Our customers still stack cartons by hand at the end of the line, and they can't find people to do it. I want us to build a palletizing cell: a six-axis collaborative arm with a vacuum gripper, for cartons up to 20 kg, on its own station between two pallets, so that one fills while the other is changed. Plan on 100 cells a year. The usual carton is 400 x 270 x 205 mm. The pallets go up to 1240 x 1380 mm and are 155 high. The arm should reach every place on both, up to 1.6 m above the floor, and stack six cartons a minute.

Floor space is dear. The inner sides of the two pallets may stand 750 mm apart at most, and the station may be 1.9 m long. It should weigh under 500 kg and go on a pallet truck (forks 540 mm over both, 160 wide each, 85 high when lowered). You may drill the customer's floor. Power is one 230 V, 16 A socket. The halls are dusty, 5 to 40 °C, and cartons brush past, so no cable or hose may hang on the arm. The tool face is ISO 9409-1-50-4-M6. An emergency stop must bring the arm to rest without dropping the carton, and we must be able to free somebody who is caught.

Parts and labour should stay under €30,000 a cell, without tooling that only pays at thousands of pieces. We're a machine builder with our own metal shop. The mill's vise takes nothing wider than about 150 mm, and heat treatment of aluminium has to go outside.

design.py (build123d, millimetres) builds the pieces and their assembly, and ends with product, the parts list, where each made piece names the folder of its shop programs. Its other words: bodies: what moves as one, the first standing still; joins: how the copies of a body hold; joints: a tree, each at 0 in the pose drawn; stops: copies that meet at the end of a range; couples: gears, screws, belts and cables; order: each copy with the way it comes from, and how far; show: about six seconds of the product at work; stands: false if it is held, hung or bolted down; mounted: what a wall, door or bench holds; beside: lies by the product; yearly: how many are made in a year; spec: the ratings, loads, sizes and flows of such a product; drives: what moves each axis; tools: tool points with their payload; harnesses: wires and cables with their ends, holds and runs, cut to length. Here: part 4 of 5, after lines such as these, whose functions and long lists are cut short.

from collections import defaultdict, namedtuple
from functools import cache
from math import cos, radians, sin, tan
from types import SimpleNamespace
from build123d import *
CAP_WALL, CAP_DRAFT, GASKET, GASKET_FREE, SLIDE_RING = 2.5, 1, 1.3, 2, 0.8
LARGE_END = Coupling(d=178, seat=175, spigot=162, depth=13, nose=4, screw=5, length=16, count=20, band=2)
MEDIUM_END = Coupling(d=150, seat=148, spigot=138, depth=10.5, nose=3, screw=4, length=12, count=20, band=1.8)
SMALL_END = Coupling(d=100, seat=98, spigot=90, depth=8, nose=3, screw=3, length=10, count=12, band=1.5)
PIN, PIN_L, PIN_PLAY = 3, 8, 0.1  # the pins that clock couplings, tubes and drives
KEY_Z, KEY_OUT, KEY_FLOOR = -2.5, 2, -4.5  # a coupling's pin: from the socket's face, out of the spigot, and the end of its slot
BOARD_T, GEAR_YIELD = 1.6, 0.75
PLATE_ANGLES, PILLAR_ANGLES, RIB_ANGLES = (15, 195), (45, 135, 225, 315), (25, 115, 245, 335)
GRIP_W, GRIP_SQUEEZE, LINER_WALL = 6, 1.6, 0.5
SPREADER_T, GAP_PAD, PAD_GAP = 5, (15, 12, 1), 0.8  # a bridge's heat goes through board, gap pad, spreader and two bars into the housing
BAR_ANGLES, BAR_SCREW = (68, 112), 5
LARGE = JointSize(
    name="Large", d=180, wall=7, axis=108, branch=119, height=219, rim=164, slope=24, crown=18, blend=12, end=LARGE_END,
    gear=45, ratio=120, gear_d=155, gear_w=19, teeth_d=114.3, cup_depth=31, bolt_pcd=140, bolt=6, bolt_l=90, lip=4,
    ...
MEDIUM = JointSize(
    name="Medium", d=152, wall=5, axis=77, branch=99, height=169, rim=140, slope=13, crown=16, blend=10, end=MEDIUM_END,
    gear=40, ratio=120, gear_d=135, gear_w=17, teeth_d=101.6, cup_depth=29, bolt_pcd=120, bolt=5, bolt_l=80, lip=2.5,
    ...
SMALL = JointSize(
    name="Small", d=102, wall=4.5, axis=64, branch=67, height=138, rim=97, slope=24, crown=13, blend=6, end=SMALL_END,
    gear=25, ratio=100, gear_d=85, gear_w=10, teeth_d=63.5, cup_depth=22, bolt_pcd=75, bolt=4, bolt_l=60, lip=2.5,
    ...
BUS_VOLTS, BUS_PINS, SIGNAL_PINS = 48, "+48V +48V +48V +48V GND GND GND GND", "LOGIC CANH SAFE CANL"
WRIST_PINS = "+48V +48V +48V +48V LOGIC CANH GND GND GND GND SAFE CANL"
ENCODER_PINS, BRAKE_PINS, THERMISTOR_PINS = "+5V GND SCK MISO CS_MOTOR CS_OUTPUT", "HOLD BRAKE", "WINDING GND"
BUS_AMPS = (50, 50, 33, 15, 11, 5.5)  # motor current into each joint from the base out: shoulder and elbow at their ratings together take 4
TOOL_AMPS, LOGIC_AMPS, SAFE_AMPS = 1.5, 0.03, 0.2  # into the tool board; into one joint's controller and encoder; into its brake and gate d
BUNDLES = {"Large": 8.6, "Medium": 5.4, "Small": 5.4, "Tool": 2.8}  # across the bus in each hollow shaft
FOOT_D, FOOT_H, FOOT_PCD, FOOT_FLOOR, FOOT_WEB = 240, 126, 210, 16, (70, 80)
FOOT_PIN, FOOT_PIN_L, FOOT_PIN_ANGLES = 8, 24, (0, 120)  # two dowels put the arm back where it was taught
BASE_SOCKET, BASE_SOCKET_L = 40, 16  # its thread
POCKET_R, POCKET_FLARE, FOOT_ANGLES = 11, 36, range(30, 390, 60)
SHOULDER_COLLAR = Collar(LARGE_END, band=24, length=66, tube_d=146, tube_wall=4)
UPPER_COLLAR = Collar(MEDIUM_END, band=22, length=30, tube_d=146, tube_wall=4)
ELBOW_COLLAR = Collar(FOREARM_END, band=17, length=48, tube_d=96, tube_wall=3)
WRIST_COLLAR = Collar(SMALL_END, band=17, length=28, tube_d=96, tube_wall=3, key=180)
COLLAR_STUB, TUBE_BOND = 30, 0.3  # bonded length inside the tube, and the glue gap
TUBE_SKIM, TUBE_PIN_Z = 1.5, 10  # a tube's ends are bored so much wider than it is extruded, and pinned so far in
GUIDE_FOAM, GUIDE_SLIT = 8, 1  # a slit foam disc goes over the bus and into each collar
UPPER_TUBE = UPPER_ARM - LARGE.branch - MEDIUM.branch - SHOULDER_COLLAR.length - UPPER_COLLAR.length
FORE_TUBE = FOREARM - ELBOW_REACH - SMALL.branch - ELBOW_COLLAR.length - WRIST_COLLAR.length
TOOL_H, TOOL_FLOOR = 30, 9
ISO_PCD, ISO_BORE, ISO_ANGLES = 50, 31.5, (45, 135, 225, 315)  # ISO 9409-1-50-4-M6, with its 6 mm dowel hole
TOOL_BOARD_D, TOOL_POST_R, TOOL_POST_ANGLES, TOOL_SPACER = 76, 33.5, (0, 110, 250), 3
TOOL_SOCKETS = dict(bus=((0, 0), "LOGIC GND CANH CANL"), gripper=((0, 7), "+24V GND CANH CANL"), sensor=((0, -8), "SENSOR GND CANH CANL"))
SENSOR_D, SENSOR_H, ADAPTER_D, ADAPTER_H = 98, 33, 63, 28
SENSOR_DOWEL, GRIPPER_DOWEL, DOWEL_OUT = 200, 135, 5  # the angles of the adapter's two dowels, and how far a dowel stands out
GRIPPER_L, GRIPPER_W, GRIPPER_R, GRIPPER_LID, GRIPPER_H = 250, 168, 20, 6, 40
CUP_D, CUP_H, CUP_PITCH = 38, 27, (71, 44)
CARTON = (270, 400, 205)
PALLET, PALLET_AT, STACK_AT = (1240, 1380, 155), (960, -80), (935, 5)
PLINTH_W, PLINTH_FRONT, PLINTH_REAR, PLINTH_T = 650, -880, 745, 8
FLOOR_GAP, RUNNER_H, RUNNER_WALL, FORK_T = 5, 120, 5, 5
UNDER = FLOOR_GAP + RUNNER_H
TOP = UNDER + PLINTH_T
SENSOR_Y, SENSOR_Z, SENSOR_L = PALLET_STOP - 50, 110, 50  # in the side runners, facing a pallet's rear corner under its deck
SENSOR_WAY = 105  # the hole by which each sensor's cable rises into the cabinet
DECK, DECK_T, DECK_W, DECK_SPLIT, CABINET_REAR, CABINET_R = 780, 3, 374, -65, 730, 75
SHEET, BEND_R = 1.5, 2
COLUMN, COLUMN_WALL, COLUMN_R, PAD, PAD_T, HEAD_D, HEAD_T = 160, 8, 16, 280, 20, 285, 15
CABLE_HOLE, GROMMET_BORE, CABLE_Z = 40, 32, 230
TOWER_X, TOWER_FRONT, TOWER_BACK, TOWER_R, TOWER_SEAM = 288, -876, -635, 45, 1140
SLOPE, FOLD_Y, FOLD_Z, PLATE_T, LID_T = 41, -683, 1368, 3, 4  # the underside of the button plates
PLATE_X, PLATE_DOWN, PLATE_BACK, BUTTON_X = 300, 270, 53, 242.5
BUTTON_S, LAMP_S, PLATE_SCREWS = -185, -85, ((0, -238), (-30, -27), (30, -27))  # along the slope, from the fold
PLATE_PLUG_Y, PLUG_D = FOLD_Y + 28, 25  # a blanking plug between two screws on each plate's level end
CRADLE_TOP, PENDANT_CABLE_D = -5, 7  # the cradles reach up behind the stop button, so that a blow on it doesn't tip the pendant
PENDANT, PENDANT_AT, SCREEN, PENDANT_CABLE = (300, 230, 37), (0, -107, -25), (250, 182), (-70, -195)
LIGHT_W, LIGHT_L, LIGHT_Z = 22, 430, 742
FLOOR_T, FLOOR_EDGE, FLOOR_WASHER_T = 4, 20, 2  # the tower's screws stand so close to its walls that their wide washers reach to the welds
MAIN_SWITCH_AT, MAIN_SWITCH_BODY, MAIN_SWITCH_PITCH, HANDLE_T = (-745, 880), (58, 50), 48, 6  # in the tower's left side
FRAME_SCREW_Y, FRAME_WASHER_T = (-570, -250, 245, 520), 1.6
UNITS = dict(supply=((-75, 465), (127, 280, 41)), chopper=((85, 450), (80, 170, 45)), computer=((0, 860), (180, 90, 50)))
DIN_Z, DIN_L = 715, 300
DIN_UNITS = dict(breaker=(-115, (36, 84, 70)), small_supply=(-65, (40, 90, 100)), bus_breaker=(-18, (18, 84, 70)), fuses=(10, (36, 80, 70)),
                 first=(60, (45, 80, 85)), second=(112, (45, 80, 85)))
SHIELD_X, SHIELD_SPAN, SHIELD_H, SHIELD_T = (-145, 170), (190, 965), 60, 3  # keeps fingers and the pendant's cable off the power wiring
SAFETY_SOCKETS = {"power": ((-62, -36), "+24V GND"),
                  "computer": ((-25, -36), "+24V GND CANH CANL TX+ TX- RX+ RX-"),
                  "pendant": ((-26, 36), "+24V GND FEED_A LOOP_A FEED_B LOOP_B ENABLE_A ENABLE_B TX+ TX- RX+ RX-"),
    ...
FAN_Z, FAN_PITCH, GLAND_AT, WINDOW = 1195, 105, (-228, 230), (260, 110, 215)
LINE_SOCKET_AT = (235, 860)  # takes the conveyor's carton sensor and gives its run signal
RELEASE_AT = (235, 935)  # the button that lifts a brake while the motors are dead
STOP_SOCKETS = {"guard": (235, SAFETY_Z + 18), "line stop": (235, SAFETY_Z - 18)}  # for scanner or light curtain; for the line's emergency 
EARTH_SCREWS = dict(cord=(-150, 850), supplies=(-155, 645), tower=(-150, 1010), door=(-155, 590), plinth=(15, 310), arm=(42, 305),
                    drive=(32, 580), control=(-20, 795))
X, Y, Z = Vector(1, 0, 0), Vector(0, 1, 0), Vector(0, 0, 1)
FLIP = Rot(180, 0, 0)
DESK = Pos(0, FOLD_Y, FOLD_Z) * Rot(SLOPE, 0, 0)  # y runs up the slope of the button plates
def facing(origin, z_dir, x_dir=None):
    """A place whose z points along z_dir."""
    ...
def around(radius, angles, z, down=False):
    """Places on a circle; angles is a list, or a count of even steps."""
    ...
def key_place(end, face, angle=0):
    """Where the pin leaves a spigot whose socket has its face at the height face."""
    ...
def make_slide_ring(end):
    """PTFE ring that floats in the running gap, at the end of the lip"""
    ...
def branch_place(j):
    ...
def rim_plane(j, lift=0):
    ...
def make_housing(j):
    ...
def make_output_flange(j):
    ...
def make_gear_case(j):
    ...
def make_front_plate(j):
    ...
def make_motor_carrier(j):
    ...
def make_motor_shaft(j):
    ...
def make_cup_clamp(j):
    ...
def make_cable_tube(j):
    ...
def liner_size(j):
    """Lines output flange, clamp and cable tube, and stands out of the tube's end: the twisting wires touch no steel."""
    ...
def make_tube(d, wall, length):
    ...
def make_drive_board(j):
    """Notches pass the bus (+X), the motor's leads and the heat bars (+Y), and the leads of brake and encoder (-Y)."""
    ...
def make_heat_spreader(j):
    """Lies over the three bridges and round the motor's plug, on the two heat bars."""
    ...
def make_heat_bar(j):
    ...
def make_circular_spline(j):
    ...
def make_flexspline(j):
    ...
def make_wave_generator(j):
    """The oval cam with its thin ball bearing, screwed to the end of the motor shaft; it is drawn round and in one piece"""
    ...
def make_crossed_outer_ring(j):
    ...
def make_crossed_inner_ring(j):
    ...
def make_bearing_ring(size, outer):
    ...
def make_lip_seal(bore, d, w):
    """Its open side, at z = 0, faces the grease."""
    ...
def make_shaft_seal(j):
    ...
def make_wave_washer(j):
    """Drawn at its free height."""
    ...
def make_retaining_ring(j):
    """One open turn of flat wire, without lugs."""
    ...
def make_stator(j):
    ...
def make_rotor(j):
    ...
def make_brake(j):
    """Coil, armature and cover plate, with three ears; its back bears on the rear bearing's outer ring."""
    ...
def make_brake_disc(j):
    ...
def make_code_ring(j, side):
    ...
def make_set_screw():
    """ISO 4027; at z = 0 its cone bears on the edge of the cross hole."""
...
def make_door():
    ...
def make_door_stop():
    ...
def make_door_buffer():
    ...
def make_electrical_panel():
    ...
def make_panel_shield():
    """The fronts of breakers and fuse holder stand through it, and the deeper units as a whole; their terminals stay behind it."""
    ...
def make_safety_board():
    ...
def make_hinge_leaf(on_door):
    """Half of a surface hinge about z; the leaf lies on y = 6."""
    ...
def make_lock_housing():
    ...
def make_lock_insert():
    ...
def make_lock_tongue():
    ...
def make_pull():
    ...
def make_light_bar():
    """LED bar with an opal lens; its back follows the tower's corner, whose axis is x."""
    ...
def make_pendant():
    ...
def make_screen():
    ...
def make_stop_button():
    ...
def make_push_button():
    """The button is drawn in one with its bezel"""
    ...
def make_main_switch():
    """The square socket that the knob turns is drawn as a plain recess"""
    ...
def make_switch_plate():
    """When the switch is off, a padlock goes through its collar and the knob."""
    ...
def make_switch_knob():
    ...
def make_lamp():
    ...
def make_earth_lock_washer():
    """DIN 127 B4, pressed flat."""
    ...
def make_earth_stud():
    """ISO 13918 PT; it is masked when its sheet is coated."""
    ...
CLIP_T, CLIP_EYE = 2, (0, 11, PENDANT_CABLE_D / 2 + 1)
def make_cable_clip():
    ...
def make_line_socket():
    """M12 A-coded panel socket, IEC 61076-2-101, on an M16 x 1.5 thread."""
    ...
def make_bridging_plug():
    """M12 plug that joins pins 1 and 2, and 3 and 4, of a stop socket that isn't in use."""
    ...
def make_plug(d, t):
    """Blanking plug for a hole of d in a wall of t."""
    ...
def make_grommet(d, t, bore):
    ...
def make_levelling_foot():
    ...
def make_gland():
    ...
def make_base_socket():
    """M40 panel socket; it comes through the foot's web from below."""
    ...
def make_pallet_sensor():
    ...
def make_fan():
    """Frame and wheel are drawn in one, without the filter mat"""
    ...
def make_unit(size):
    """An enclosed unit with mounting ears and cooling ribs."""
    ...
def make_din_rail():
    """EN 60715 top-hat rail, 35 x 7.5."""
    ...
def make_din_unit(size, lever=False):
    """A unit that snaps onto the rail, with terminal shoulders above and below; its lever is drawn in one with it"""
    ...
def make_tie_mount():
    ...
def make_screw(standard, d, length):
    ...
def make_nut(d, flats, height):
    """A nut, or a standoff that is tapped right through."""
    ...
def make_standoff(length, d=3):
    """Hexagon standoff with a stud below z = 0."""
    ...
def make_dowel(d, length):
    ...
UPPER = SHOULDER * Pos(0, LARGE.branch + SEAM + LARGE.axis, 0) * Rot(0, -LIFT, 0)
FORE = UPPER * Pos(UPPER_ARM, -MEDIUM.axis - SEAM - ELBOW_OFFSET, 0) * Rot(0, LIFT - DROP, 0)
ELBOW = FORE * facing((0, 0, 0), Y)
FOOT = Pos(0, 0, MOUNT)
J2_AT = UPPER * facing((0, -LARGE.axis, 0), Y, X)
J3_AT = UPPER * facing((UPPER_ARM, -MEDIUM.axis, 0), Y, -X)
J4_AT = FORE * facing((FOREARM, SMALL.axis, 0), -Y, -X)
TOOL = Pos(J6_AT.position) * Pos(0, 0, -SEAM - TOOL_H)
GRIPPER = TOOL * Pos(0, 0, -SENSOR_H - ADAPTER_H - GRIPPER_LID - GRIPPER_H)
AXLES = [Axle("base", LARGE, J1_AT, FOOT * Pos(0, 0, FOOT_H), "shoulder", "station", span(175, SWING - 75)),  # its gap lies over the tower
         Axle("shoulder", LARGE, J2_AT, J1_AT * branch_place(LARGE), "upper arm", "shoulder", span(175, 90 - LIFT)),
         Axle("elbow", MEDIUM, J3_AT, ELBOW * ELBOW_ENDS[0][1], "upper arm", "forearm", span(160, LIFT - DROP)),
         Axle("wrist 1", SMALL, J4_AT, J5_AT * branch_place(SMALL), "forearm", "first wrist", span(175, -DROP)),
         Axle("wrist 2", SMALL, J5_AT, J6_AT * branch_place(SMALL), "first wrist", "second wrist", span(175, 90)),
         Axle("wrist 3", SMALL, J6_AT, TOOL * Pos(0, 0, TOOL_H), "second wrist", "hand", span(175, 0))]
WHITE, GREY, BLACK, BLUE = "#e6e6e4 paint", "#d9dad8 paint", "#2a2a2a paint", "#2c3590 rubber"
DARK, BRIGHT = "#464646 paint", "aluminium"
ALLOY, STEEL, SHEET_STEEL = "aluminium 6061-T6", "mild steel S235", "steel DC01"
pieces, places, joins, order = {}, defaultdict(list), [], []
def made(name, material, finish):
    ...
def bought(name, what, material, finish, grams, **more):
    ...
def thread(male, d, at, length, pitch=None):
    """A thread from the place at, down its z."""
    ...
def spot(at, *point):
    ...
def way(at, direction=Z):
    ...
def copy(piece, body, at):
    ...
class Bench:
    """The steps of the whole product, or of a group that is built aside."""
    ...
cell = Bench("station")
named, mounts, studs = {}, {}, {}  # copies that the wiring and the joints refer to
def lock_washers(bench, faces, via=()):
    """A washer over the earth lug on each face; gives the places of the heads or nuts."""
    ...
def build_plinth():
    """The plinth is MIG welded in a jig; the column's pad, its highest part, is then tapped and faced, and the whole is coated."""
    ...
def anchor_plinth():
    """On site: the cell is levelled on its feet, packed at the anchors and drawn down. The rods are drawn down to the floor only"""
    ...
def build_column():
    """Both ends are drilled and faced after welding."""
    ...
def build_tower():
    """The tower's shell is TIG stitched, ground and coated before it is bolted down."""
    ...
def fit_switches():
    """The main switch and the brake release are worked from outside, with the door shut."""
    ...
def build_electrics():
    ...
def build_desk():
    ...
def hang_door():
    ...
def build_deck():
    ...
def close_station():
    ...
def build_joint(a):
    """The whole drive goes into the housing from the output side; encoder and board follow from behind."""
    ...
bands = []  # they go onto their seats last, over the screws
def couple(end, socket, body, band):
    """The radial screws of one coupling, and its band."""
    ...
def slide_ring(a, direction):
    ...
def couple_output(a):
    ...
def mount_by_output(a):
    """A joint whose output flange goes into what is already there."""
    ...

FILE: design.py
def mount_tube(name, body, socket, collars, length):
    """A tube with its two bonded and pinned collars, put into the socket at its near end.

    On the bench the braided bus is dropped through the open tube; a slit guide then goes over it at each end and is pushed home."""
    (near_name, near), (far_name, far) = collars
    bench = Bench(body, name.lower())
    tube = bench.put(made(name, ALLOY, BRIGHT), socket * Pos(0, 0, near.length), way(socket))
    guides = []
    for end_name, collar, at in ((near_name, near, socket), (far_name, far, socket * Pos(0, 0, near.length + length + far.length) * FLIP)):
        end = Bench(body, end_name.lower() + " collar")
        flare = end.put(made(end_name + " collar", ALLOY, BRIGHT), at, way(at), glue=tube)
        guides.append((at * Pos(0, 0, collar.length + COLLAR_STUB - GUIDE_FOAM - 1), flare))
        end.pin(at * key_place(collar.end, 0, collar.key) * Pos(0, 0, KEY_OUT - PIN_L), flare)
        bench.take(end, way(at, -Z), 60)
        named[name] = bench.pin(at * facing((collar.tube_d / 2 - PIN_L, 0, collar.length + TUBE_PIN_Z), X), flare, tube)
    for at, flare in guides:
        bench.put(made(name + " guide", "foam", "#3a3a3a rubber"), at, way(at, -Z), 120, press=flare)
    cell.take(bench, way(socket), 60)
    couple(near.end, socket, body, near_name + " band")


def build_arm():
    j1, j2, j3, j4, j5, j6 = AXLES
    bench = Bench("station", "foot")
    bench.put(made("Arm foot", ALLOY, "polished aluminium"), FOOT, Z)
    socket = bought("Base socket", "M40 hybrid panel socket, four contacts of 70 A and four for signals", "zinc", "nickel", 190,
                    threads=[thread(True, BASE_SOCKET, Pos(0, 0, BASE_SOCKET_L), BASE_SOCKET_L, 1.5)])
    bench.put(socket, FOOT * Pos(0, 0, FOOT_WEB[0]), -Z, 100)
    bench.nut("Socket nut", BASE_SOCKET, 1.5, 4, FOOT * Pos(0, 0, FOOT_WEB[1]))
    named["foot earth"] = bench.screws("ISO7380", 4, 10, lock_washers(bench, [FOOT * FOOT_EARTH], [Z * 60]))[0]
    cell.take(bench, Z, 60)
    named["foot"] = cell.screws("ISO4762", 10, 30, [FOOT * p for p in around(FOOT_PCD / 2, FOOT_ANGLES, FOOT_FLOOR)])[-1]
    mount_by_output(j1)
    mount_by_output(j2)
    mount_tube("Upper arm tube", "upper arm", J2_AT * branch_place(LARGE), (("Shoulder", SHOULDER_COLLAR), ("Upper arm", UPPER_COLLAR)), UPPER_TUBE)
    cell.take(build_joint(j3), way(UPPER, X), 60)
    named["upper arm"] = couple(MEDIUM_END, J3_AT * branch_place(MEDIUM), "upper arm", "Upper arm band")
    slide_ring(j3, way(j3.socket, -Z))
    cell.put(made("Elbow", "aluminium A356", WHITE), ELBOW, way(ELBOW, -Z), body="forearm")
    couple_output(j3)
    mount_tube("Forearm tube", "forearm", ELBOW * ELBOW_ENDS[1][1], (("Elbow", ELBOW_COLLAR), ("Wrist", WRIST_COLLAR)), FORE_TUBE)
    cell.take(build_joint(j4), way(FORE, X), 60)
    named["forearm"] = couple(SMALL_END, J4_AT * branch_place(SMALL), "forearm", "Wrist band")
    for before, joint in ((j4, j5), (j5, j6)):
        slide_ring(before, way(before.socket, -Z))
        cell.take(build_joint(joint), way(before.socket, -Z), 40)
        couple_output(before)
    bench = Bench("hand", "tool flange")
    flange = bench.put(made("Tool flange", ALLOY, BRIGHT), TOOL, Z)
    pieces["Dowel"] = {"bought": "ISO2338 6x12"}
    bench.put("Dowel", TOOL * Pos(-ISO_PCD / 2, 0, -DOWEL_OUT), -Z, press=flange)
    bench.fit(bought("Tool board spacer", "spacer sleeve 3.2 x 6 x 3", "PA6", "white plastic", 0.1), [TOOL * p for p in around(TOOL_POST_R, TOOL_POST_ANGLES, TOOL_FLOOR)], 30)
    bench.put(made("Tool board", "FR4", "green"), TOOL * Pos(0, 0, TOOL_FLOOR + TOOL_SPACER), Z)
    bench.screws("ISO7380", 3, 10, [TOOL * p for p in around(TOOL_POST_R, TOOL_POST_ANGLES, TOOL_FLOOR + TOOL_SPACER + BOARD_T)])
    slide_ring(j6, -Z)
    cell.take(bench, -Z, 40)
    couple_output(j6)


def close_arm():
    screw = bought("Cap sealing screw", "button head screw M3 x 8 with an O-ring under its head", "stainless steel", "stainless steel", 0.6, threads=[thread(True, 3, Pos(), 8)])
    for a in AXLES:
        j, at = a.size, a.housing
        cell.put(made(j.name + " gasket", "foam", "#b4b4b4 rubber"), at * Location(rim_plane(j)), way(at), body=a.holder)
        cell.put(made(j.name + " cap", "PC-ABS V0", "#e6e6e4 plastic"), at, way(at), 100, a.holder)
        cell.fit(screw, [at * p for p in around(j.bolt_pcd / 2, PILLAR_ANGLES, j.boss_z + CAP_WALL)], 13, a.holder)
    for name, body, at in bands:
        cell.put(made(name, "silicone", BLUE), at, None, body=body)


def build_hand():
    threads = [thread(False, 6, p, 14) for p in around(ISO_PCD / 2, 4, -SENSOR_H, down=True)]
    cell.put(bought("Force sensor", "six-axis force and torque sensor with a bore, 24 V 2 W, CAN", "aluminium", "#141414 paint", 550, threads=threads), TOOL, -Z, body="hand")
    cell.screws("ISO4762", 6, 20, [TOOL * p for p in around(ISO_PCD / 2, ISO_ANGLES, -11, down=True)], "hand")
    bench, at = Bench("hand", "adapter"), TOOL * Pos(0, 0, -SENSOR_H - ADAPTER_H)
    adapter = bench.put(made("Adapter", ALLOY, "#55565a paint"), at, -Z)
    for place in around(ISO_PCD / 2, [SENSOR_DOWEL], ADAPTER_H + DOWEL_OUT, down=True) + around(ISO_PCD / 2, [GRIPPER_DOWEL], -DOWEL_OUT):
        bench.put("Dowel", at * place, way(place, -Z), press=adapter)
    cell.take(bench, -Z, 60)
    what, ports = "electric vacuum gripper 20 kg, 24 V 60 W, with pump and valves, 16 ports G1/8", [thread(False, 9.73, p * FLIP, 8, 0.907) for p in CUP_PLACES]
    cell.step([copy(bought("Gripper body", what, "aluminium", "#c9c7c2 paint", 1950, threads=ports), "hand", GRIPPER),
               copy(bought("Gripper lid", what, "aluminium", "#3a3b40 paint", 350), "hand", GRIPPER * Pos(0, 0, GRIPPER_H))], -Z, 60)
    cell.screws("ISO4762", 6, 70, [GRIPPER * p for p in around(ISO_PCD / 2, 4, 14, down=True)], "hand")
    cup = bought("Suction cup", "bellows suction cup 38, G1/8", "silicone", "#8f8c84 rubber", 15, threads=[thread(True, 9.73, Pos(0, 0, 6), 6, 0.907)])
    cell.step([copy(cup, "hand", GRIPPER * p) for p in CUP_PLACES], -Z, 30)


def set_out_work():
    """The carton in the gripper, and the pallet with its two layers; the feeding conveyor belongs to the customer's line and is left out"""
    carton = bought("Carton", "carton 400 x 270 x 205", "card", "#c8924e card", 600, prop=True)
    cell.put(carton, GRIPPER * Pos(-40, 0, -CUP_H - CARTON[2]) * Rot(0, 0, 90), -Z, body="hand")
    pallet = cell.put(bought("Pallet", "wooden pallet", "pine", "pine", 28000, prop=True), Pos(*PALLET_AT, 0), X, 100)
    for a in range(4):
        for b in range(3):
            below = pallet
            for layer in range(2):
                at = Pos(STACK_AT[0] + (a - 1.5) * (CARTON[0] + 2), STACK_AT[1] + (b - 1) * (CARTON[1] + 2), PALLET[2] + layer * CARTON[2])
                below = cell.put(carton, at, Z, 210, rests=below)


for stage in (build_plinth, build_column, build_deck, build_tower, fit_switches, build_electrics, build_desk, hang_door, build_arm, close_arm, build_hand,
              close_station, anchor_plinth, set_out_work):
    stage()

# ---------------------------------------------------------------- wiring
# 230 V, 16 A: mains cord -> main switch -> leakage breaker -> drive supply and control supply. The cord's earth has a screw of its own on the
#   panel; supplies, tower, door, plinth, the arm's foot and both 0 V rails each have their own earth wire from it. Column and arm carry 48 V only.
# +48V, 62.5 A: drive supply -> 50 A bus breaker -> two contactors in series -> brake chopper -> arm cable -> base socket -> the bridges of the six
#   drive boards in a chain, with a 15 A fuse on the elbow's board for the wrists.
# SAFE, 48 V 3 A: drive supply -> fuse -> the second pole of both contactors -> on each drive board a 0.5 A fuse -> brake and gate drivers.
#   The motors cannot feed this rail, so without it the bridges are dead and the brakes close, whatever the firmware does. While the brake release
#   button is held it bridges these two poles, and +48V stays off: the axis chosen on the pendant can be pushed, damped by its shorted windings.
# LOGIC, 48 V 3 A: drive supply -> fuse -> on each drive board a 0.25 A fuse -> controller and encoder reader (5 V); and the tool board, which makes
#   24 V for the vacuum gripper (3 A) and the force sensor (0.5 A). It passes no contactor: every stop is watched, and the gripper keeps its carton.
# One CAN bus runs from the safety board by the motion computer and the six drives to the tool; its two wires are twisted together all the way.
# 24 V, 3.8 A: control supply -> safety board -> motion computer and pendant, and through a 2 A fuse fan, light bars, lamps, buttons, pallet
#   sensors and the guard. The conveyor's carton sensor and run signal reach the motion computer through the line socket.
# Each of two pulsed channels runs through the pendant's stop button and the line's stops to a timer, which drops one contactor a second after the
#   channel opens; in that time the drives brake the arm to rest (stop category 1). Each has a controller that opens the contactor sooner, at
#   standstill or if the arm doesn't slow down, and stops it likewise for the guard or the enabling switch. A force-guided relay in each channel,
#   which the controller reads back, stops the line. Unless a scanner reports its field clear on both, the arm keeps to collaborative speed.
#   Each controller also opens its contactor at once if an axis is 2 degrees past its range, or its angle is no longer reported.
#   It stores an overrun, and keeps the contactor open after a restart too, until the axis has been pushed back.
harnesses = []
LEAD_LENGTHS = {LARGE: (115, 72, 75, 87), MEDIUM: (90, 67, 66, 77), SMALL: (56, 52, 62, 77)}  # motor, encoder, brake, thermistor
ARCHES = {LARGE: (9, 18, 42), MEDIUM: (8, 11, 36), SMALL: (6, 10, 25)}  # the bus from a board's inner plug to the grip in its middle: its crown, and its length
MAINS_AMPS = dict(drive=14.2, control=0.6)
TWIST_SLACK = 2  # between the two grips of a hollow shaft
BUS_COLOURS = {"+48V": "red", "GND": "black", "LOGIC": "orange", "SAFE": "violet", "CANH": "white", "CANL": "blue"}
SIGNAL_COLOURS = ("red", "black", "white", "blue", "orange", "brown", "grey", "violet", "pink", "yellow", "green", "turquoise")


def plug(board, ref, **more):
    return {"board": board, "ref": ref, **more}


def outlet(on, by, at, **more):
    """An end whose wires leave along the z of the place at, side by side along its x."""
    return {"on": on, "by": by, "at": spot(at), "out": way(at), "row": way(at, X), **more}


def ties(d, *names):
    return {name: {"tie": mounts[name][0], "at": spot(mounts[name][1], 0, 0, 5.2 + d / 2), "along": way(mounts[name][1], X)} for name in names}


def led(at, *points):
    return [spot(at, *point) for point in points]


def one_to_one(nets, size, amps, colours=SIGNAL_COLOURS):
    """A wire from each pin of end a to the same pin of end b; the first two carry the supply."""
    return [[net, f"a.{k}", f"b.{k}", f"{size} {colour}", amps if k < 3 else 0.05] for k, (net, colour) in enumerate(zip(nets.split(), colours), 1)]


def jacketed(kind, d, nets, amps):
    cores = [[net, str(k), str(k), colour, amps if k < 3 else 0.2] for k, (net, colour) in enumerate(zip(nets.split(), SIGNAL_COLOURS), 1)]
    return [{"kind": kind, "d": d, "from": "a", "to": "b", "cores": cores}]


def loom(name, after, ends, runs, **more):
    harnesses.append({"name": name.capitalize(), "after": after, "ends": ends, "runs": runs, **more})


def wire_joint(a):
    """The leads of motor, encoder reader, brake and thermistor come up through the board's notches and turn over into their plugs."""
    j, at, own = a.size, a.housing, named[a.name]
    top, (motor_l, encoder_l, brake_l, thermistor_l) = j.board_z + BOARD_T, LEAD_LENGTHS[j]
    rise, lead_r = j.notch + j.lead_hole / 2 + 5, j.lead_r - 0.5
    turn_over = [(0, rise, top), (0, (rise + j.sockets["motor"][1]) / 2, top + j.arch)] if j.arch else [(0, j.d / 2 - j.wall - 2, top - 4)]
    loom(a.name + " motor leads", own.posts[-1],
         {"a": outlet(own.stator, "lead", at * Pos(0, lead_r, j.back_z - 1), pitch=round(0.75 * j.lead_hole / len(j.motor_pins.split()), 2)), "b": plug(own.board, "J3", fitted_in_place=True)},
         [["a", motor_l, *led(at, (0, lead_r, j.brake_z + 3), *turn_over), "b"]],
         wires=[[net, f"a.{k}", f"b.{k}", f"{j.motor_wire} PTFE flex {dict(U='brown', V='black', W='grey')[net]}", j.phase_amps / j.motor_pins.count(net)]
                for k, net in enumerate(j.motor_pins.split(), 1)])

    def notch(socket, share):
        x, y = j.sockets[socket]
        return led(at, (share * x, -j.notch - 4, top), (share * x, (y - j.notch - 4) / 2, top + 14))

    def sideways(on, angle, radius, z):
        return outlet(on, "lead", at * Rot(0, 0, angle) * facing((radius, 0, z), X), pitch=1.2)

    loom(a.name + " encoder leads", own.posts[-1], {"a": sideways(own.reader, 260, j.code_d / 2 + 1, j.reader_z + 1), "b": plug(own.board, "J4")},
         [["a", encoder_l, *notch("encoder", 0.9), "b"]], wires=one_to_one(ENCODER_PINS, "AWG28", 0.1))
    loom(a.name + " brake leads", own.posts[-1], {"a": sideways(own.brake, 280, j.brake_d / 2, j.brake_z + 5), "b": plug(own.board, "J5")},
         [["a", brake_l, *notch("brake", 0.7), "b"]], wires=one_to_one(BRAKE_PINS, "AWG26 PTFE flex", 0.2))
    loom(a.name + " thermistor leads", own.posts[-1],
         {"a": outlet(own.stator, "lead", at * Pos(0, -lead_r, j.back_z - 1), pitch=1), "b": plug(own.board, "J6", fitted_in_place=True)},
         [["a", thermistor_l, spot(at, 0, -lead_r, j.brake_z + 3), *notch("thermistor", 0.4), "b"]], wires=one_to_one(THERMISTOR_PINS, "AWG28 PTFE", 0.01))


def shaft_side(a, after):
    """Ends, holds and runs of the bus from a board's inner plugs to the grip in the board, and down the hollow shaft to that in the output flange.

    after: as this closes the coupling, the slack is drawn back through the grips from the cap's side."""
    j, own, late = a.size, named[a.name], dict(fitted_in_place=True, keyed="by its length", after=after)
    holds = {name: {"by": by, "at": spot(a.housing, 0, 0, z), "along": way(a.housing), "after": after}
             for name, by, z in (("top", own.top_grip, j.board_z + BOARD_T / 2), ("grip", own.grip, GRIP_W / 2))}
    (x, rise, length), top = ARCHES[j], j.board_z + BOARD_T
    ends = {"a": plug(own.board, "J1", **late)}
    runs = [["a", length, spot(a.housing, -x, 0, top + rise), "top", round(j.board_z + (BOARD_T - GRIP_W) / 2) + TWIST_SLACK, "grip"]]
    if "shaft" in j.signals:
        ends["a signals"] = plug(own.board, "J8", **late)
        runs.append(["a signals", 80, *led(a.housing, (-12, -17, top + 7), (0, -6, top + 13)), "top"])
    return ends, holds, runs


def branch_side(a, end, start, length, **more):
    """The same from the hold start, by the mouth of a housing's branch, to the board's outer plugs."""
    j, board = a.size, named[a.name].board
    top, rise = j.board_z + BOARD_T, j.d / 2 - j.wall - 7
    mouth, notch = led(a.housing, (j.d / 2 + 2, 0, (j.ledge_top + j.axis) / 2 + 20), (rise, 0, top - (12 if j.signals else 4)))
    ends = {end: plug(board, "J2", keyed="by its length", **more)}
    if not j.signals:
        return ends, {}, [[start, length, mouth, notch, end]]
    ends[end + " signals"], part = plug(board, "J7", keyed="by its length", **more), end + " fork"
    runs = [{"via": [start, length, mouth, part], "cover": "ties"}, [part, 27, end], [part, 68, spot(a.housing, rise - 5, -10, top + 4), end + " signals"]]
    return ends, {part: {"at": notch, "along": way(a.housing)}}, runs


def through_tube(tube, length):
    holds = {f"guide {k}": {"by": f"{tube} guide-{k}", "at": spot(at, 0, 0, GUIDE_FOAM / 2), "along": way(at), "after": f"{tube} guide-{k}"}
             for k, at in enumerate(places[tube + " guide"], 1)}
    return {}, holds, [{"via": ["guide 1", length - 2 * COLLAR_STUB + GUIDE_FOAM + 5, "guide 2"], "cover": "braid"}]


def rail_amps(section):
    """What each rail carries into the joint of this number from the base, or into the tool."""
    beyond = len(AXLES) - section
    amps = {"+48V": (*BUS_AMPS, 0)[section], "LOGIC": TOOL_AMPS + LOGIC_AMPS * beyond, "SAFE": SAFE_AMPS * beyond}
    return amps | {"GND": sum(amps.values()), "CANH": 0.05, "CANL": 0.05}


def bus_wires(section):
    """Fine-stranded PTFE wires, which bear the twist. The forearm's start behind the fuse; the tool takes only its own rail and CAN."""
    if section == len(AXLES):
        pins = [(net, f"a.{WRIST_PINS.split().index(net) + 1}", f"b.{k}") for k, net in enumerate(TOOL_SOCKETS["bus"][1].split(), 1)]
    else:
        plugs = (("", BUS_PINS), (" signals", SIGNAL_PINS)) if section < 3 else (("", WRIST_PINS),)
        pins = [(net, f"a{end}.{k}", f"b{end}.{k}") for end, nets in plugs for k, net in enumerate(nets.split(), 1)]
    nets, wires = [net for net, _, _ in pins], []
    for net, near, far in pins:
        size = ("AWG14" if section < 3 else "AWG20") if nets.count(net) > 1 else "AWG22 twisted pair" if "CAN" in net else "AWG22"
        wires.append(["WRIST>" * (section == 3 and net == "+48V") + net, near, far, f"{size} PTFE flex {BUS_COLOURS[net]}",
                      round(rail_amps(section)[net] / nets.count(net), 2)])
    return wires


def bus(section, name, after, *stretches):
    ends, holds, runs = {}, {}, []
    for more_ends, more_holds, more_runs in stretches:
        ends, holds, runs = ends | more_ends, holds | more_holds, runs + more_runs
    loom(name + " bus", after, ends, runs, holds=holds, wires=bus_wires(section))


def wire_arm():
    j1, j2, j3, j4, j5, j6 = AXLES
    for a in AXLES:
        wire_joint(a)
    back, closed = FOOT * Pos(0, 0, FOOT_WEB[0] + BASE_SOCKET_L), {a.name: named[a.name].last for a in AXLES}
    earth_pin, signal_pins = (outlet("Base socket-1", "solder", back * Pos(0, y, 0), pitch=3) for y in (13, -10))
    cups = [spot(back, x + dx, dy, 0) for x in (-6, 6) for dx in (-1.25, 1.25) for dy in (-1.25, 1.25)]  # four wires fill the cup of each power contact
    power_pins = outlet("Base socket-1", "solder", back, pins={str(k): at for k, at in enumerate(cups, 1)})
    loom("foot earth", named["foot earth"], {"a": earth_pin, "b": lug(named["foot earth"], FOOT * FOOT_EARTH, X)}, [["a", 105, *led(back, (18, 16, 18), (42, 40, 4)), "b"]],
         wires=[["PE", "a.1", "b.1", "6 mm2 flex green-yellow"]])
    bus(0, "base", "Socket nut-1", shaft_side(j1, closed["base"]), ({"b": power_pins, "b signals": signal_pins}, {}, [["grip", 42, "b"], ["grip", 48, "b signals"]]))
    for section, name, a, far, length in ((1, "shoulder", j2, j1, 88), (4, "first wrist", j4, j5, 77), (5, "second wrist", j5, j6, 77)):
        bus(section, name, closed[a.name], shaft_side(a, closed[a.name]), branch_side(far, "b", "grip", length))
    bus(2, "upper arm", named["Upper arm tube"], branch_side(j2, "a", "guide 1", 175, after=named["upper arm"]), through_tube("Upper arm tube", UPPER_TUBE),
        branch_side(j3, "b", "guide 2", 120, after=named["upper arm"], fitted_in_place=True))
    bend = {"via": ["grip", 240, *led(ELBOW, (8, 0, 45), (50, 0, 6)), "guide 1"], "cover": "ties"}
    bus(3, "forearm", named["Forearm tube"], shaft_side(j3, named["forearm"]), ({}, {}, [bend]), through_tube("Forearm tube", FORE_TUBE),
        branch_side(j4, "b", "guide 2", 122, after=named["forearm"]))
    bus(6, "tool", "Tool board-1", shaft_side(j6, closed["wrist 3"]), ({"b": plug("Tool board-1", "J1")}, {}, [["grip", 10.6, "b"]]))
    well = GRIPPER * Pos(0, 0, GRIPPER_H - GRIPPER_WELL)
    coil = [spot(TOOL * Rot(0, 0, 90 + 120 * k), 8, 0, -36 - 7 * k) for k in range(6)]  # slack to plug the gripper in
    loom("gripper lead", "Tool board-1", {"a": plug("Tool board-1", "J2"), "b": outlet("Gripper body-1", "JST XH 4", well)},
         [["a", 150, *coil, "b"]], wires=one_to_one(TOOL_SOCKETS["gripper"][1], "AWG24 silicone", 2.5))
    port = outlet("Force sensor-1", "JST GH 4", TOOL * facing((0, -13, -23), Y), after="Force sensor-1")
    loom("force sensor lead", "Tool board-1", {"a": plug("Tool board-1", "J3"), "b": port},
         [["a", 35, *led(TOOL, (0, -2, -16)), "b"]], wires=one_to_one(TOOL_SOCKETS["sensor"][1], "AWG28", 0.1))


UNIT_COPIES = dict(supply="Drive supply-1", chopper="Brake chopper-1", computer="Motion computer-1", breaker="Breaker-1",
                   small_supply="Control supply-1", bus_breaker="Bus breaker-1", fuses="Fuse holder-1", first="Contactor-1", second="Contactor-2")
TERMINAL_H, UPPER_H = 28, 48  # above the panel; the upper row is for the fuses and the contactors' second poles
POLE, ARM_CABLE_D = 9, 20  # a contactor's terminals lie so far from its middle


def terminal(key, side, dx=0, by="ferrule", pitch=8, h=TERMINAL_H):
    """Terminals on the upper (1) or lower (-1) face of a unit on the panel."""
    (x, z), size = UNITS[key] if key in UNITS else ((DIN_UNITS[key][0], DIN_Z), DIN_UNITS[key][1])
    return outlet(UNIT_COPIES[key], by, PANEL * facing((x + dx, z + side * size[1] / 2, h), Y * side), pitch=pitch)


def lug(on, at, toward):
    return {"on": on, "by": "ring M4", "at": spot(at), "out": way(at, toward), "row": way(at)}


def earth(key, toward):
    return lug(named["earth"][key], PANEL * Pos(*EARTH_SCREWS[key], 0), toward)


def fork(x, z, along, h=TERMINAL_H, **more):
    return {"at": spot(PANEL, x, z, h), "along": way(PANEL, along), **more}


def over(*points):
    """Points (x, z) over the panel at the terminals' height, or (x, z, height)."""
    return led(PANEL, *[(*p, TERMINAL_H)[:3] for p in points])


def safety(key):
    return plug("Safety board-1", f"J{list(SAFETY_SOCKETS).index(key) + 1}", keyed="by its length and a label"), SAFETY_SOCKETS[key][1]

def wire_power():
    after, gland = named["panel"], BACK * Pos(*GLAND_AT, 0) * FLIP
    mains, amps = [("L", "brown"), ("N", "blue"), ("PE", "green-yellow")], round(sum(MAINS_AMPS.values()), 1)
    line, load = (outlet("Main switch-1", "ferrule", MAIN_SWITCH * facing((0, side * MAIN_SWITCH_BODY[0] / 2, -35), Y * side), pitch=14) for side in (-1, 1))
    loom("mains cord", after,
         {"a": {"by": "open", "at": [GLAND_AT[0], TOWER_BACK + 400, TOP + 6], "out": [0, -1, 0]}, "b": fork(GLAND_AT[0] + 5, 770, Y, 5, by="strip"),
          "switch": line, "earth": earth("cord", -Y)},
         [["a", 420, "gland", 355, *over((GLAND_AT[0], 290, 45)), "cord low", 202, "cord high", 53, "b"], {"via": ["b", 125, "switch"], "cover": "sleeve"}, ["b", 140, "earth"]],
         holds={"gland": {"by": "Mains gland-1", "at": spot(gland, 0, 0, 8), "along": way(gland)}, **ties(8.5, "cord low", "cord high")},
         cables=[{"kind": "3x2.5 mains cable", "d": 8.5, "from": "a", "to": "b", "cores": [[net, net, net, colour, amps * (net != "PE")] for net, colour in mains]}],
         wires=[[net, f"b.{net}", to, f"2.5 mm2 {colour}", amps * (net != "PE")] for (net, colour), to in zip(mains, ("switch.1", "switch.2", "earth.1"))])
    loom("switch to breaker", after, {"a": load, "b": terminal("breaker", 1, pitch=18)},
         [{"via": ["a", 160, *over((-235, 960, 40)), "mains", 205, *over((-190, 830, 25), (-135, 810, 35)), "b"], "cover": "sleeve"}], holds=ties(7, "mains"),
         wires=[[net, f"a.{k}", f"b.{k}", f"2.5 mm2 {colour}", amps] for k, (net, colour) in enumerate(mains[:2], 1)])
    loom("mains wiring", after,
         {"breaker": terminal("breaker", -1), "drive": terminal("supply", 1, 10), "control": terminal("small_supply", -1), "earth": earth("supplies", X)},
         [["earth", 55, "y1"], ["breaker", 30, "y1"], ["y1", 12, "y2"], ["y2", 45, "drive"], ["y2", 35, "control"]],
         holds={"y1": fork(-100, 645, X), "y2": fork(-88, 645, X)},
         wires=[[net, f"breaker.{2 * k - 1 + n}" if k < 3 else "earth.1", f"{unit}.{k}", f"2.5 mm2 {colour}", amps * (k < 3)]
                for n, (unit, amps) in enumerate(MAINS_AMPS.items()) for k, (net, colour) in enumerate(mains, 1)])
    for key, step, leaves, arrives, length, points in (("tower", after, -X, X, 80, []), ("plinth", after, -Y, -Y, 210, [[15, TOWER_BACK, 205]]),
                                                       ("door", named["door"], -Y, -Y, 400, over((-160, 480, 40), (-158, 440, 110), (-140, 500, 185)))):
        loom(key + " earth", step, {"a": earth(key, leaves), "b": lug(*studs[key], arrives)}, [["a", length, *points, "b"]],
             wires=[["PE", "a.1", "b.1", "2.5 mm2 flex green-yellow"]])
    for key, unit, leaves, length, size in (("drive", terminal("supply", 1, 58, h=14), Y, 81, 6), ("control", terminal("small_supply", 1, 14), -X, 55, 2.5)):
        loom(key + " rail earth", after, {"a": unit, "b": earth(key, leaves)}, [["a", length, "b"]], wires=[["GND>PE", "a.1", "b.1", f"{size} mm2 flex green-yellow"]])
    loom("supply to fuses", after, {"a": terminal("supply", 1, 31, pitch=6), "b": terminal("fuses", 1, pitch=18, h=UPPER_H)},
         [["a", 250, *over((-36, 670, UPPER_H), (-36, 770, UPPER_H), (-14, 792, UPPER_H)), "b"]], wires=[["+48V", f"a.{k}", f"b.{k}", "2.5 mm2 flex red", TOOL_AMPS] for k in (1, 2)])
    heavy, light = ("10 mm2 silicone", BUS_AMPS[0]), ("0.75 mm2 flex", round(rail_amps(0)["SAFE"], 2))
    for name, net, (size, amps), a, b, length, points in (
            ("supply to bus breaker", "+48V", heavy, terminal("supply", 1, 43), terminal("bus_breaker", 1, 3), 260, over((-37, 680), (-41, 765), (-32, 798))),
            ("bus breaker to contactor", "+48V", heavy, terminal("bus_breaker", -1), terminal("first", -1, -POLE), 100, over((16, 645))),
            ("contactor link", "+48V", heavy, terminal("first", -1, POLE), terminal("second", -1, -POLE), 66, over((86, 645))),
            ("contactor to chopper", "+48V", heavy, terminal("second", -1, POLE), terminal("chopper", 1, 20), 135, []),
            ("supply return", "GND", heavy, terminal("supply", 1, 55), terminal("chopper", 1, -20), 170, over((0, 633), (50, 610))),
            ("fuse to contactor", "SAFE", light, terminal("fuses", -1, 9, h=UPPER_H), terminal("first", -1, -POLE, h=UPPER_H), 46, []),
            ("second pole link", "SAFE", light, terminal("first", -1, POLE, h=UPPER_H), terminal("second", -1, -POLE, h=UPPER_H), 48, [])):
        loom(name, after, {"a": a, "b": b}, [["a", length, *points, "b"]], wires=[[net, "a.1", "b.1", f"{size} {BUS_COLOURS[net]}", amps]])
    board, nets = safety("release")
    loom("brake release", after,  # the second poles' terminals have two entries each
         {"button": outlet("Brake release button-1", "lead", BACK * Pos(*RELEASE_AT, 35), pitch=3.5), "board": board,
          "feed": terminal("first", -1, -POLE - 7, h=UPPER_H), "brakes": terminal("second", -1, POLE + 7, h=UPPER_H)},
         [["button", 235, *over((255, 905, 40), (264, 840, 15)), "release", 175, *over((225, 665, 25)), "y"], ["y", 150, *over((90, 636, 54), (52, 642, 54)), "feed"], ["y", 47, "brakes"],
          ["button", 200, *over((200, 965, 55), (125, 998, 55)), "board"]],
         holds={"y": fork(160, 645, -X, UPPER_H), **ties(4, "release")},
         wires=[["SAFE", f"button.{k}", to, f"{light[0]} violet", light[1]] for k, to in ((1, "feed.1"), (2, "brakes.1"))]
         + [[net, f"button.{k + 2}", f"board.{k}", f"AWG24 {colour}", 0.02] for k, (net, colour) in enumerate(zip(nets.split(), SIGNAL_COLOURS), 1)])
    sources = (("+48V", 16, "out.1"), ("GND", 16, "out.2"), ("LOGIC", 0.75, "logic.1"), ("SAFE", 0.75, "safe.1"), ("CANH", 0.5, "can.1"), ("CANL", 0.5, "can.2"))
    cores = [(net, f"{BUS_COLOURS[net]} {size} mm2", to, round(rail_amps(0)[net], 2)) for net, size, to in sources] + [("PE", "green-yellow 6 mm2", "earth.1", 0)]
    loom("arm cable", after,
         {"a": fork(85, 295, -Y, by="strip"), "b": outlet("Base socket-1", "M40 8", FOOT * Pos(0, 0, FOOT_WEB[0] - 22) * FLIP, after=named["foot"]),
          "out": terminal("chopper", -1, pitch=12), "can": terminal("computer", -1, 60, "pluggable 3.81 2"), "earth": earth("arm", Y),
          "logic": terminal("fuses", -1, -9, h=UPPER_H), "safe": terminal("second", -1, POLE, h=UPPER_H)},
         [["out", 45, "y", 20, "a"], {"via": ["can", 165, *over((75, 790, 40), (120, 815, 45), (150, 810, 15)), "can high", 343, "can low", 165, *over((130, 345, 20)), "y"], "cover": "twisted"},
          ["earth", 65, "y"], ["y", 125, *over((50, 348, 30)), "rails low", 132, "rails high", 95, "rails", 70, "logic"], ["rails", 150, *over((60, 622, UPPER_H), (112, 630, UPPER_H)), "safe"],
          ["a", 410, [80, TOWER_BACK + 20, 190], "arm", 1390, [0, -COLUMN / 2 - 40, CABLE_Z - 12], [0, -COLUMN / 2, CABLE_Z], [0, 45, CABLE_Z + 130], [45, -20, 620], [-35, 20, 900], "b"]],
         holds={"y": fork(85, 315, -Y), "rails": fork(17, 605, Y, UPPER_H), **ties(3, "can high", "can low"), **ties(4, "rails high", "rails low"), **ties(ARM_CABLE_D, "arm")},
         cables=[{"kind": "2x16 hybrid cable with an earth core, two 0.75 cores and a screened pair", "d": ARM_CABLE_D, "from": "a", "to": "b",
                  "cores": [[net, str(k), str(k), size, amps] for k, (net, size, _, amps) in enumerate(cores, 1)]}],
         wires=[[net, f"a.{k}", to, size, amps] for k, (net, size, to, amps) in enumerate(cores, 1)])


def wire_controls():
    after = named["panel"]
    a, nets = safety("power")
    loom("control power", after, {"a": a, "b": terminal("small_supply", 1)}, [["a", 145, *over((-80, 965, 50)), "power", 150, *over((-108, 805, 20)), "b"]],
         holds=ties(4, "power"), wires=one_to_one(nets, "AWG18", 3))
    a, nets = safety("computer")
    loom("computer link", after, {"a": a, "b": terminal("computer", 1, -25, "Micro-Fit 2x4")},
         [{"via": ["a", 105, *over((-25, 970, 55)), "b"], "cover": "twisted"}], wires=one_to_one(nets, "AWG22", 1.1))
    (x, z), size = UNITS["computer"]
    loom("line signals", after, {"a": outlet("Line socket-1", "lead", BACK * Pos(*LINE_SOCKET_AT, 9), pitch=2),
                                 "b": outlet(UNIT_COPIES["computer"], "pluggable 3.81 4", PANEL * facing((x + size[0] / 2, z, 35), X))},
         [{"via": ["a", 160, *over((205, z, 32)), "b"], "cover": "twisted"}], wires=one_to_one("+24V CONVEYOR GND CARTON", "AWG22", 0.1, ("brown", "white", "blue", "black")))
    for k, (key, (x, z)) in enumerate(STOP_SOCKETS.items(), 1):
        a, nets = safety(key)
        loom(key + " leads", after, {"a": a | {"fitted_in_place": True}, "b": outlet(f"Stop socket-{k}", "lead", BACK * Pos(x, z, 9), pitch=1.5)},
             [{"via": ["a", 195, *over((120, z, 48), (205, z, 35)), "b"], "cover": "braid"}], wires=one_to_one(nets, "AWG24", 0.2))
    for key, length, points in (("first", 150, over((100, 792, 12), (66, 780, 14))), ("second", 120, over((125, 795, 15)))):
        a, nets = safety(key)
        loom(key + " contactor control", after, {"a": a, "b": terminal(key, 1)}, [["a", 180, *over((SAFETY_SOCKETS[key][0][0] + 15, 965, 45)), key, length, *points, "b"]],
             holds=ties(4, key), wires=one_to_one(nets, "AWG22", 0.2))
    a, nets = safety("fan")
    loom("fan leads", after, {"a": a, "b": outlet("Fan-1", "lead", BACK * facing((24, FAN_Z - 60, 20), -Y), pitch=1.5)},
         [["a", 100, *over((24, 1080, 38)), "b"]], wires=one_to_one(nets, "AWG24", 0.13))
    a, nets = safety("pendant")
    back = DESK * Pos(*PENDANT_CABLE, PENDANT_AT[2]) * FLIP
    clip = places["Cable clip"][0]
    slack = over((150, 1135, 130), (150, 700, 140), (140, 330, 140), (40, 230, 140), (-65, 330, 140), (-72, 700, 140), (-72, 1080, 118))  # 1.8 m pull out with the pendant
    loom("pendant cable", "Pendant-1", {"a": a | {"fitted_in_place": True}, "b": outlet("Pendant-1", "mould", back)},
         [["a", 240, *over((-18, 1078, 100), (45, 1165, 125)), "clip", 2080, *slack, spot(back, 0, 0, 60), "b"]],
         holds={"clip": {"by": "Cable clip-1", "at": spot(clip, *CLIP_EYE), "along": way(clip, X)}},
         cables=jacketed("12x0.25 screened twisted pair cable", PENDANT_CABLE_D, nets, 0.5))
    for side, hand, k in ((-1, "left", 1), (1, "right", 2)):
        a, nets = safety(hand + " light")
        top = light_place(side) * facing((LIGHT_L / 2 + 16, 0, TOWER_R - SHEET - 3), X)
        loom(hand + " light leads", after, {"a": a, "b": outlet(f"Light bar-{k}", "lead", top, pitch=1.5)},
             [{"via": ["a", 320, *over((side * 130, 1065, 60), (side * 250, 1040, 170)), "b"], "cover": "twisted"}], wires=one_to_one(nets, "AWG24", 0.2))
        a, nets = safety(hand + " sensor")
        tail, stops = places["Pallet sensor"][k - 1] * Pos(0, 0, -SENSOR_L) * FLIP, [f"{hand} {n}" for n in range(6)]
        run = ["b", 90, stops[0], 410, *([side * SENSOR_WAY, SENSOR_Y, z] for z in (UNDER - 4, TOP + 20)), stops[1], 500, stops[2], 318, stops[3], 480,
               [side * 118, TOWER_BACK, CABLE_Z], [side * 170, TOWER_BACK - 35, 262], stops[4], 383, stops[5], 205, *over((side * 185, 960, 15), (side * 120, 989, 50)), "a"]
        loom(hand + " pallet sensor cable", after, {"a": a, "b": outlet(f"Pallet sensor-{k}", "mould", tail)}, [run],
             holds=ties(3.6, *stops), cables=jacketed("3x0.25 sensor cable", 3.6, nets, 0.2))
        a, nets = safety(hand + " plate")
        button, lamp = (DESK * Pos(side * BUTTON_X, s, PLATE_T - 35) * FLIP for s in (BUTTON_S, LAMP_S))
        loom(hand + " button wires", "Pendant-1", {"a": a, "button": outlet(f"Pallet button-{k}", "lead", button, pitch=3), "lamp": outlet(f"Pallet lamp-{k}", "lead", lamp, pitch=3)},
             [{"via": ["a", 245, *over((side * 100, 1075, 60), (side * 215, 1100, 60)), "y"], "cover": "braid"}, ["y", 110, "button"], ["y", 150, "lamp"]],
             holds={"y": fork(side * BUTTON_X, 1150, Y, 70)},
             wires=[[net, f"a.{n}", to, f"AWG24 {colour}", 0.02] for n, (net, to, colour) in enumerate(zip(nets.split(), ("button.1", "button.2", "lamp.1", "lamp.2"), SIGNAL_COLOURS), 1)])


for stage in (wire_arm, wire_power, wire_controls):
    stage()


def placed(name, piece):
    return [place * piece for place in places[name]]


if __name__ == "__main__":
    assembly = Compound(children=[
        *placed("Plinth plate", make_plinth_plate()),  # Plinth plate
        *placed("Middle runner", make_member(MIDDLE_RUNNER)),  # Middle runner
        *placed("Side runner", make_member(SIDE_RUNNER)),  # Side runner
        *placed("Foot block", make_foot_block()),  # Foot block
        *placed("Cross bar", make_cross_bar()),  # Cross bar
        *placed("Fork plate", make_fork_plate()),  # Fork plate
        *placed("Bottom rail", make_member(BOTTOM_RAIL)),  # Bottom rail
        *placed("Post", make_member(POST)),  # Post
        *placed("Top rail", make_member(TOP_RAIL)),  # Top rail
        *placed("Filler", make_filler()),  # Filler
        *placed("Cross rail", make_member(CROSS_RAIL)),  # Cross rail
        *placed("Column pad", make_column_pad()),  # Column pad
        *placed("End shell", make_end_shell()),  # End shell
        *placed("End rail", make_member(END_RAIL)),  # End rail
        *placed("Frame washer", make_tube(16, 3.8, FRAME_WASHER_T)),  # Frame washer
        *placed("Levelling foot", make_levelling_foot()),  # Levelling foot
        *placed("Foot lock nut", make_nut(12, 18, 6)),  # Foot lock nut
        *placed("Port plug", make_plug(45, FORK_T)),  # Port plug
        *placed("Pallet guide", make_pallet_guide()),  # Pallet guide
        *placed("Left pallet guide", make_left_pallet_guide()),  # Left pallet guide
        *placed("Countersunk screw M5x12", make_screw("ISO10642", 5, 12)),  # Countersunk screw M5x12
        *placed("Pallet sensor", make_pallet_sensor()),  # Pallet sensor
        *placed("Sensor nut", make_nut(12, 17, 4)),  # Sensor nut
        *placed("Grommet", make_grommet(CABLE_HOLE, PLINTH_T, GROMMET_BORE)),  # Grommet
        *placed("Tie mount", make_tie_mount()),  # Tie mount
        *placed("Earth stud", make_earth_stud()),  # Earth stud
        *placed("Earth lock washer", make_earth_lock_washer()),  # Earth lock washer
        *placed("Earth nut", make_nut(4, 7, 3.2)),  # Earth nut
        *placed("Column", make_column()),  # Column
        *placed("Column duct", make_column_duct()),  # Column duct
        *placed("Column collar", make_column_collar()),  # Column collar
        *placed("Column foot", make_column_foot()),  # Column foot
        *placed("Head plate", make_head_plate()),  # Head plate
        *placed("Foot dowel", make_dowel(FOOT_PIN, FOOT_PIN_L)),  # Foot dowel
        *placed("Cap screw M12x35", make_screw("ISO4762", 12, 35)),  # Cap screw M12x35
        *placed("Front deck", make_deck(True)),  # Front deck
        *placed("Rear deck", make_deck(False)),  # Rear deck
        *placed("Button screw M4x8", make_screw("ISO7380", 4, 8)),  # Button screw M4x8
        *placed("Deck plug", make_plug(PLUG_D, DECK_T)),  # Deck plug
        *placed("Tower floor", make_tower_floor()),  # Tower floor
        *placed("Tower back", make_tower_back()),  # Tower back
        *placed("Tray", make_tray()),  # Tray
        *placed("Inner cheek", make_inner_cheek()),  # Inner cheek
        *placed("Left tower side", make_tower_side(-1)),  # Left tower side
        *placed("Left cheek", make_cheek(-1)),  # Left cheek
        *placed("Cheek lid", make_cheek_lid()),  # Cheek lid
        *placed("Right tower side", make_tower_side(1)),  # Right tower side
        *placed("Right cheek", make_cheek(1)),  # Right cheek
        *placed("Door stop", make_door_stop()),  # Door stop
        *placed("Door buffer", make_door_buffer()),  # Door buffer
        *placed("Light bar", make_light_bar()),  # Light bar
        *placed("Tower washer", make_tube(24, 7.8, FLOOR_WASHER_T)),  # Tower washer
        *placed("Cap screw M8x16", make_screw("ISO4762", 8, 16)),  # Cap screw M8x16
        *placed("Main switch", make_main_switch()),  # Main switch
        *placed("Main switch plate", make_switch_plate()),  # Main switch plate
        *placed("Main switch knob", make_switch_knob()),  # Main switch knob
        *placed("Button screw M4x16", make_screw("ISO7380", 4, 16)),  # Button screw M4x16
        *placed("Brake release button", make_push_button()),  # Brake release button
        *placed("Panel spacer", make_nut(5, 8, 15)),  # Panel spacer
        *placed("Button screw M5x8", make_screw("ISO7380", 5, 8)),  # Button screw M5x8
        *placed("Fan", make_fan()),  # Fan
        *placed("Button screw M4x10", make_screw("ISO7380", 4, 10)),  # Button screw M4x10
        *placed("Mains gland", make_gland()),  # Mains gland
        *placed("Gland nut", make_nut(20, 24, 4)),  # Gland nut
        *placed("Line socket", make_line_socket()),  # Line socket
        *placed("Line socket nut", make_nut(16, 20, 4)),  # Line socket nut
        *placed("Stop socket", make_line_socket()),  # Stop socket
        *placed("Bridging plug", make_bridging_plug()),  # Bridging plug
        *placed("Electrical panel", make_electrical_panel()),  # Electrical panel
        *placed("Drive supply", make_unit(UNITS["supply"][1])),  # Drive supply
        *placed("Brake chopper", make_unit(UNITS["chopper"][1])),  # Brake chopper
        *placed("Motion computer", make_unit(UNITS["computer"][1])),  # Motion computer
        *placed("Button screw M4x6", make_screw("ISO7380", 4, 6)),  # Button screw M4x6
        *placed("DIN rail", make_din_rail()),  # DIN rail
        *placed("Breaker", make_din_unit(DIN_UNITS["breaker"][1], lever=True)),  # Breaker
        *placed("Control supply", make_din_unit(DIN_UNITS["small_supply"][1])),  # Control supply
        *placed("Bus breaker", make_din_unit(DIN_UNITS["bus_breaker"][1], lever=True)),  # Bus breaker
        *placed("Fuse holder", make_din_unit(DIN_UNITS["fuses"][1], lever=True)),  # Fuse holder
        *placed("Contactor", make_din_unit(DIN_UNITS["first"][1])),  # Contactor
        *placed("Safety board standoff", make_standoff(12)),  # Safety board standoff
        *placed("Safety board", make_safety_board()),  # Safety board
        *placed("Shield post", make_standoff(SHIELD_H, 5)),  # Shield post
        *placed("Panel shield", make_panel_shield()),  # Panel shield
        *placed("Button screw M3x6", make_screw("ISO7380", 3, 6)),  # Button screw M3x6
        *placed("Button screw M5x10", make_screw("ISO7380", 5, 10)),  # Button screw M5x10
        *placed("Left button plate", make_button_plate(-1)),  # Left button plate
        *placed("Pallet button", make_push_button()),  # Pallet button
        *placed("Button nut", make_nut(22, 27, 4)),  # Button nut
        *placed("Pallet lamp", make_lamp()),  # Pallet lamp
        *placed("Cradle", make_cradle()),  # Cradle
        *placed("Button screw M5x16", make_screw("ISO7380", 5, 16)),  # Button screw M5x16
        *placed("Right button plate", make_button_plate(1)),  # Right button plate
        *placed("Cable clip", make_cable_clip()),  # Cable clip
        *placed("Tray grommet", make_grommet(25, SHEET, 8)),  # Tray grommet
        *placed("Pendant", make_pendant()),  # Pendant
        *placed("Pendant screen", make_screen()),  # Pendant screen
        *placed("Stop button", make_stop_button()),  # Stop button
        *placed("Door", make_door()),  # Door
        *placed("Pull", make_pull()),  # Pull
        *placed("Lock housing", make_lock_housing()),  # Lock housing
        *placed("Lock insert", make_lock_insert()),  # Lock insert
        *placed("Lock tongue", make_lock_tongue()),  # Lock tongue
        *placed("Frame leaf", make_hinge_leaf(False)),  # Frame leaf
        *placed("Door leaf", make_hinge_leaf(True)),  # Door leaf
        *placed("Arm foot", make_foot()),  # Arm foot
        *placed("Base socket", make_base_socket()),  # Base socket
        *placed("Socket nut", make_nut(BASE_SOCKET, BASE_SOCKET + 6, 4)),  # Socket nut
        *placed("Cap screw M10x30", make_screw("ISO4762", 10, 30)),  # Cap screw M10x30
        *placed("Large slide ring", make_slide_ring(LARGE_END)),  # Large slide ring
        *placed("Large housing", make_housing(LARGE)),  # Large housing
        *placed("Large motor shaft", make_motor_shaft(LARGE)),  # Large motor shaft
        *placed("Large rotor", make_rotor(LARGE)),  # Large rotor
        *placed("Large front bearing inner ring", make_bearing_ring(LARGE.front, False)),  # Large front bearing inner ring
        *placed("Large front bearing outer ring", make_bearing_ring(LARGE.front, True)),  # Large front bearing outer ring
        *placed("Large rear bearing inner ring", make_bearing_ring(LARGE.rear, False)),  # Large rear bearing inner ring
        *placed("Large rear bearing outer ring", make_bearing_ring(LARGE.rear, True)),  # Large rear bearing outer ring
        *placed("Large tail bush", make_tail_bush(LARGE)),  # Large tail bush
        *placed("Large front plate", make_front_plate(LARGE)),  # Large front plate
        *placed("Large shaft seal", make_shaft_seal(LARGE)),  # Large shaft seal
        *placed("Large motor carrier", make_motor_carrier(LARGE)),  # Large motor carrier
        *placed("Large stator", make_stator(LARGE)),  # Large stator
        *placed("Countersunk screw M3x10", make_screw("ISO10642", 3, 10)),  # Countersunk screw M3x10
        *placed("Large wave generator", make_wave_generator(LARGE)),  # Large wave generator
        *placed("Large wave washer", make_wave_washer(LARGE)),  # Large wave washer
        *placed("Large retaining ring", make_retaining_ring(LARGE)),  # Large retaining ring
        *placed("Large tube seal", make_lip_seal(*LARGE.tube_seal)),  # Large tube seal
        *placed("Cap screw M3x12", make_screw("ISO4762", 3, 12)),  # Cap screw M3x12
        *placed("Large brake", make_brake(LARGE)),  # Large brake
        *placed("Large brake disc", make_brake_disc(LARGE)),  # Large brake disc
        *placed("Cap screw M3x8", make_screw("ISO4762", 3, 8)),  # Cap screw M3x8
        *placed("Large motor code ring", make_code_ring(LARGE, "motor")),  # Large motor code ring
        *placed("Code ring set screw", make_set_screw()),  # Code ring set screw
        *placed("Large reader post", make_standoff(LARGE.reader_z - LARGE.brake_z)),  # Large reader post
        *placed("Large circular spline", make_circular_spline(LARGE)),  # Large circular spline
        *placed("Large gear case", make_gear_case(LARGE)),  # Large gear case
        *placed("Large cup clamp", make_cup_clamp(LARGE)),  # Large cup clamp
        *placed("Large cable tube", make_cable_tube(LARGE)),  # Large cable tube
        *placed("Large flexspline", make_flexspline(LARGE)),  # Large flexspline
        *placed("Pin 4x24", make_dowel(*LARGE.cup_pin)),  # Pin 4x24
        *placed("Large output bearing outer ring", make_crossed_outer_ring(LARGE)),  # Large output bearing outer ring
        *placed("Large output bearing inner ring", make_crossed_inner_ring(LARGE)),  # Large output bearing inner ring
        *placed("Large output seal", make_lip_seal(*LARGE.output_seal)),  # Large output seal
        *placed("Cap screw M5x70", make_screw("ISO4762", *LARGE.tie_screw)),  # Cap screw M5x70
        *placed("Cap screw M6x90", make_screw("ISO4762", 6, 90)),  # Cap screw M6x90
        *placed("Large output flange", make_output_flange(LARGE)),  # Large output flange
        *placed("Pin 3x8", make_dowel(PIN, PIN_L)),  # Pin 3x8
        *placed("Cap screw M10x50", make_screw("ISO4762", 10, 50)),  # Cap screw M10x50
        *placed("Cap screw M6x20", make_screw("ISO4762", 6, 20)),  # Cap screw M6x20
        *placed("Large cable grip", make_cable_grip(LARGE, BUNDLES["Large"])),  # Large cable grip
        *placed("Large cable liner", make_tube(*liner_size(LARGE))),  # Large cable liner
        *placed("Large output code ring", make_code_ring(LARGE, "output")),  # Large output code ring
        *placed("Large encoder reader", make_encoder_reader(LARGE)),  # Large encoder reader
        *placed("Large board pillar", make_standoff(LARGE.board_z - LARGE.ledge_top)),  # Large board pillar
        *placed("Large drive board", make_drive_board(LARGE)),  # Large drive board
        *placed("Large heat spreader", make_heat_spreader(LARGE)),  # Large heat spreader
        *placed("Gap pad", make_gap_pad()),  # Gap pad
        *placed("Spreader washer", make_tube(7, 1.9, PAD_GAP)),  # Spreader washer
        *placed("Button screw M3x8", make_screw("ISO7380", 3, 8)),  # Button screw M3x8
        *placed("Large heat bar", make_heat_bar(LARGE)),  # Large heat bar
        *placed("Cap screw M5x90", make_screw("ISO4762", BAR_SCREW, LARGE.bar_screw_l)),  # Cap screw M5x90
        *placed("Large board grip", make_board_grip(LARGE, BUNDLES["Large"])),  # Large board grip
        *placed("Large cap post", make_standoff(LARGE.cap_post)),  # Large cap post
        *placed("Countersunk screw M5x16", make_screw("ISO10642", 5, 16)),  # Countersunk screw M5x16
        *placed("Upper arm tube", make_arm_tube(UPPER_COLLAR, UPPER_TUBE)),  # Upper arm tube
        *placed("Shoulder collar", make_collar(SHOULDER_COLLAR)),  # Shoulder collar
        *placed("Upper arm tube guide", make_tube_guide(UPPER_COLLAR, BUNDLES["Large"])),  # Upper arm tube guide
        *placed("Upper arm collar", make_collar(UPPER_COLLAR)),  # Upper arm collar
        *placed("Medium housing", make_housing(MEDIUM)),  # Medium housing
        *placed("Medium motor shaft", make_motor_shaft(MEDIUM)),  # Medium motor shaft
        *placed("Medium rotor", make_rotor(MEDIUM)),  # Medium rotor
        *placed("Medium front plate", make_front_plate(MEDIUM)),  # Medium front plate
        *placed("Medium motor carrier", make_motor_carrier(MEDIUM)),  # Medium motor carrier
        *placed("Medium stator", make_stator(MEDIUM)),  # Medium stator
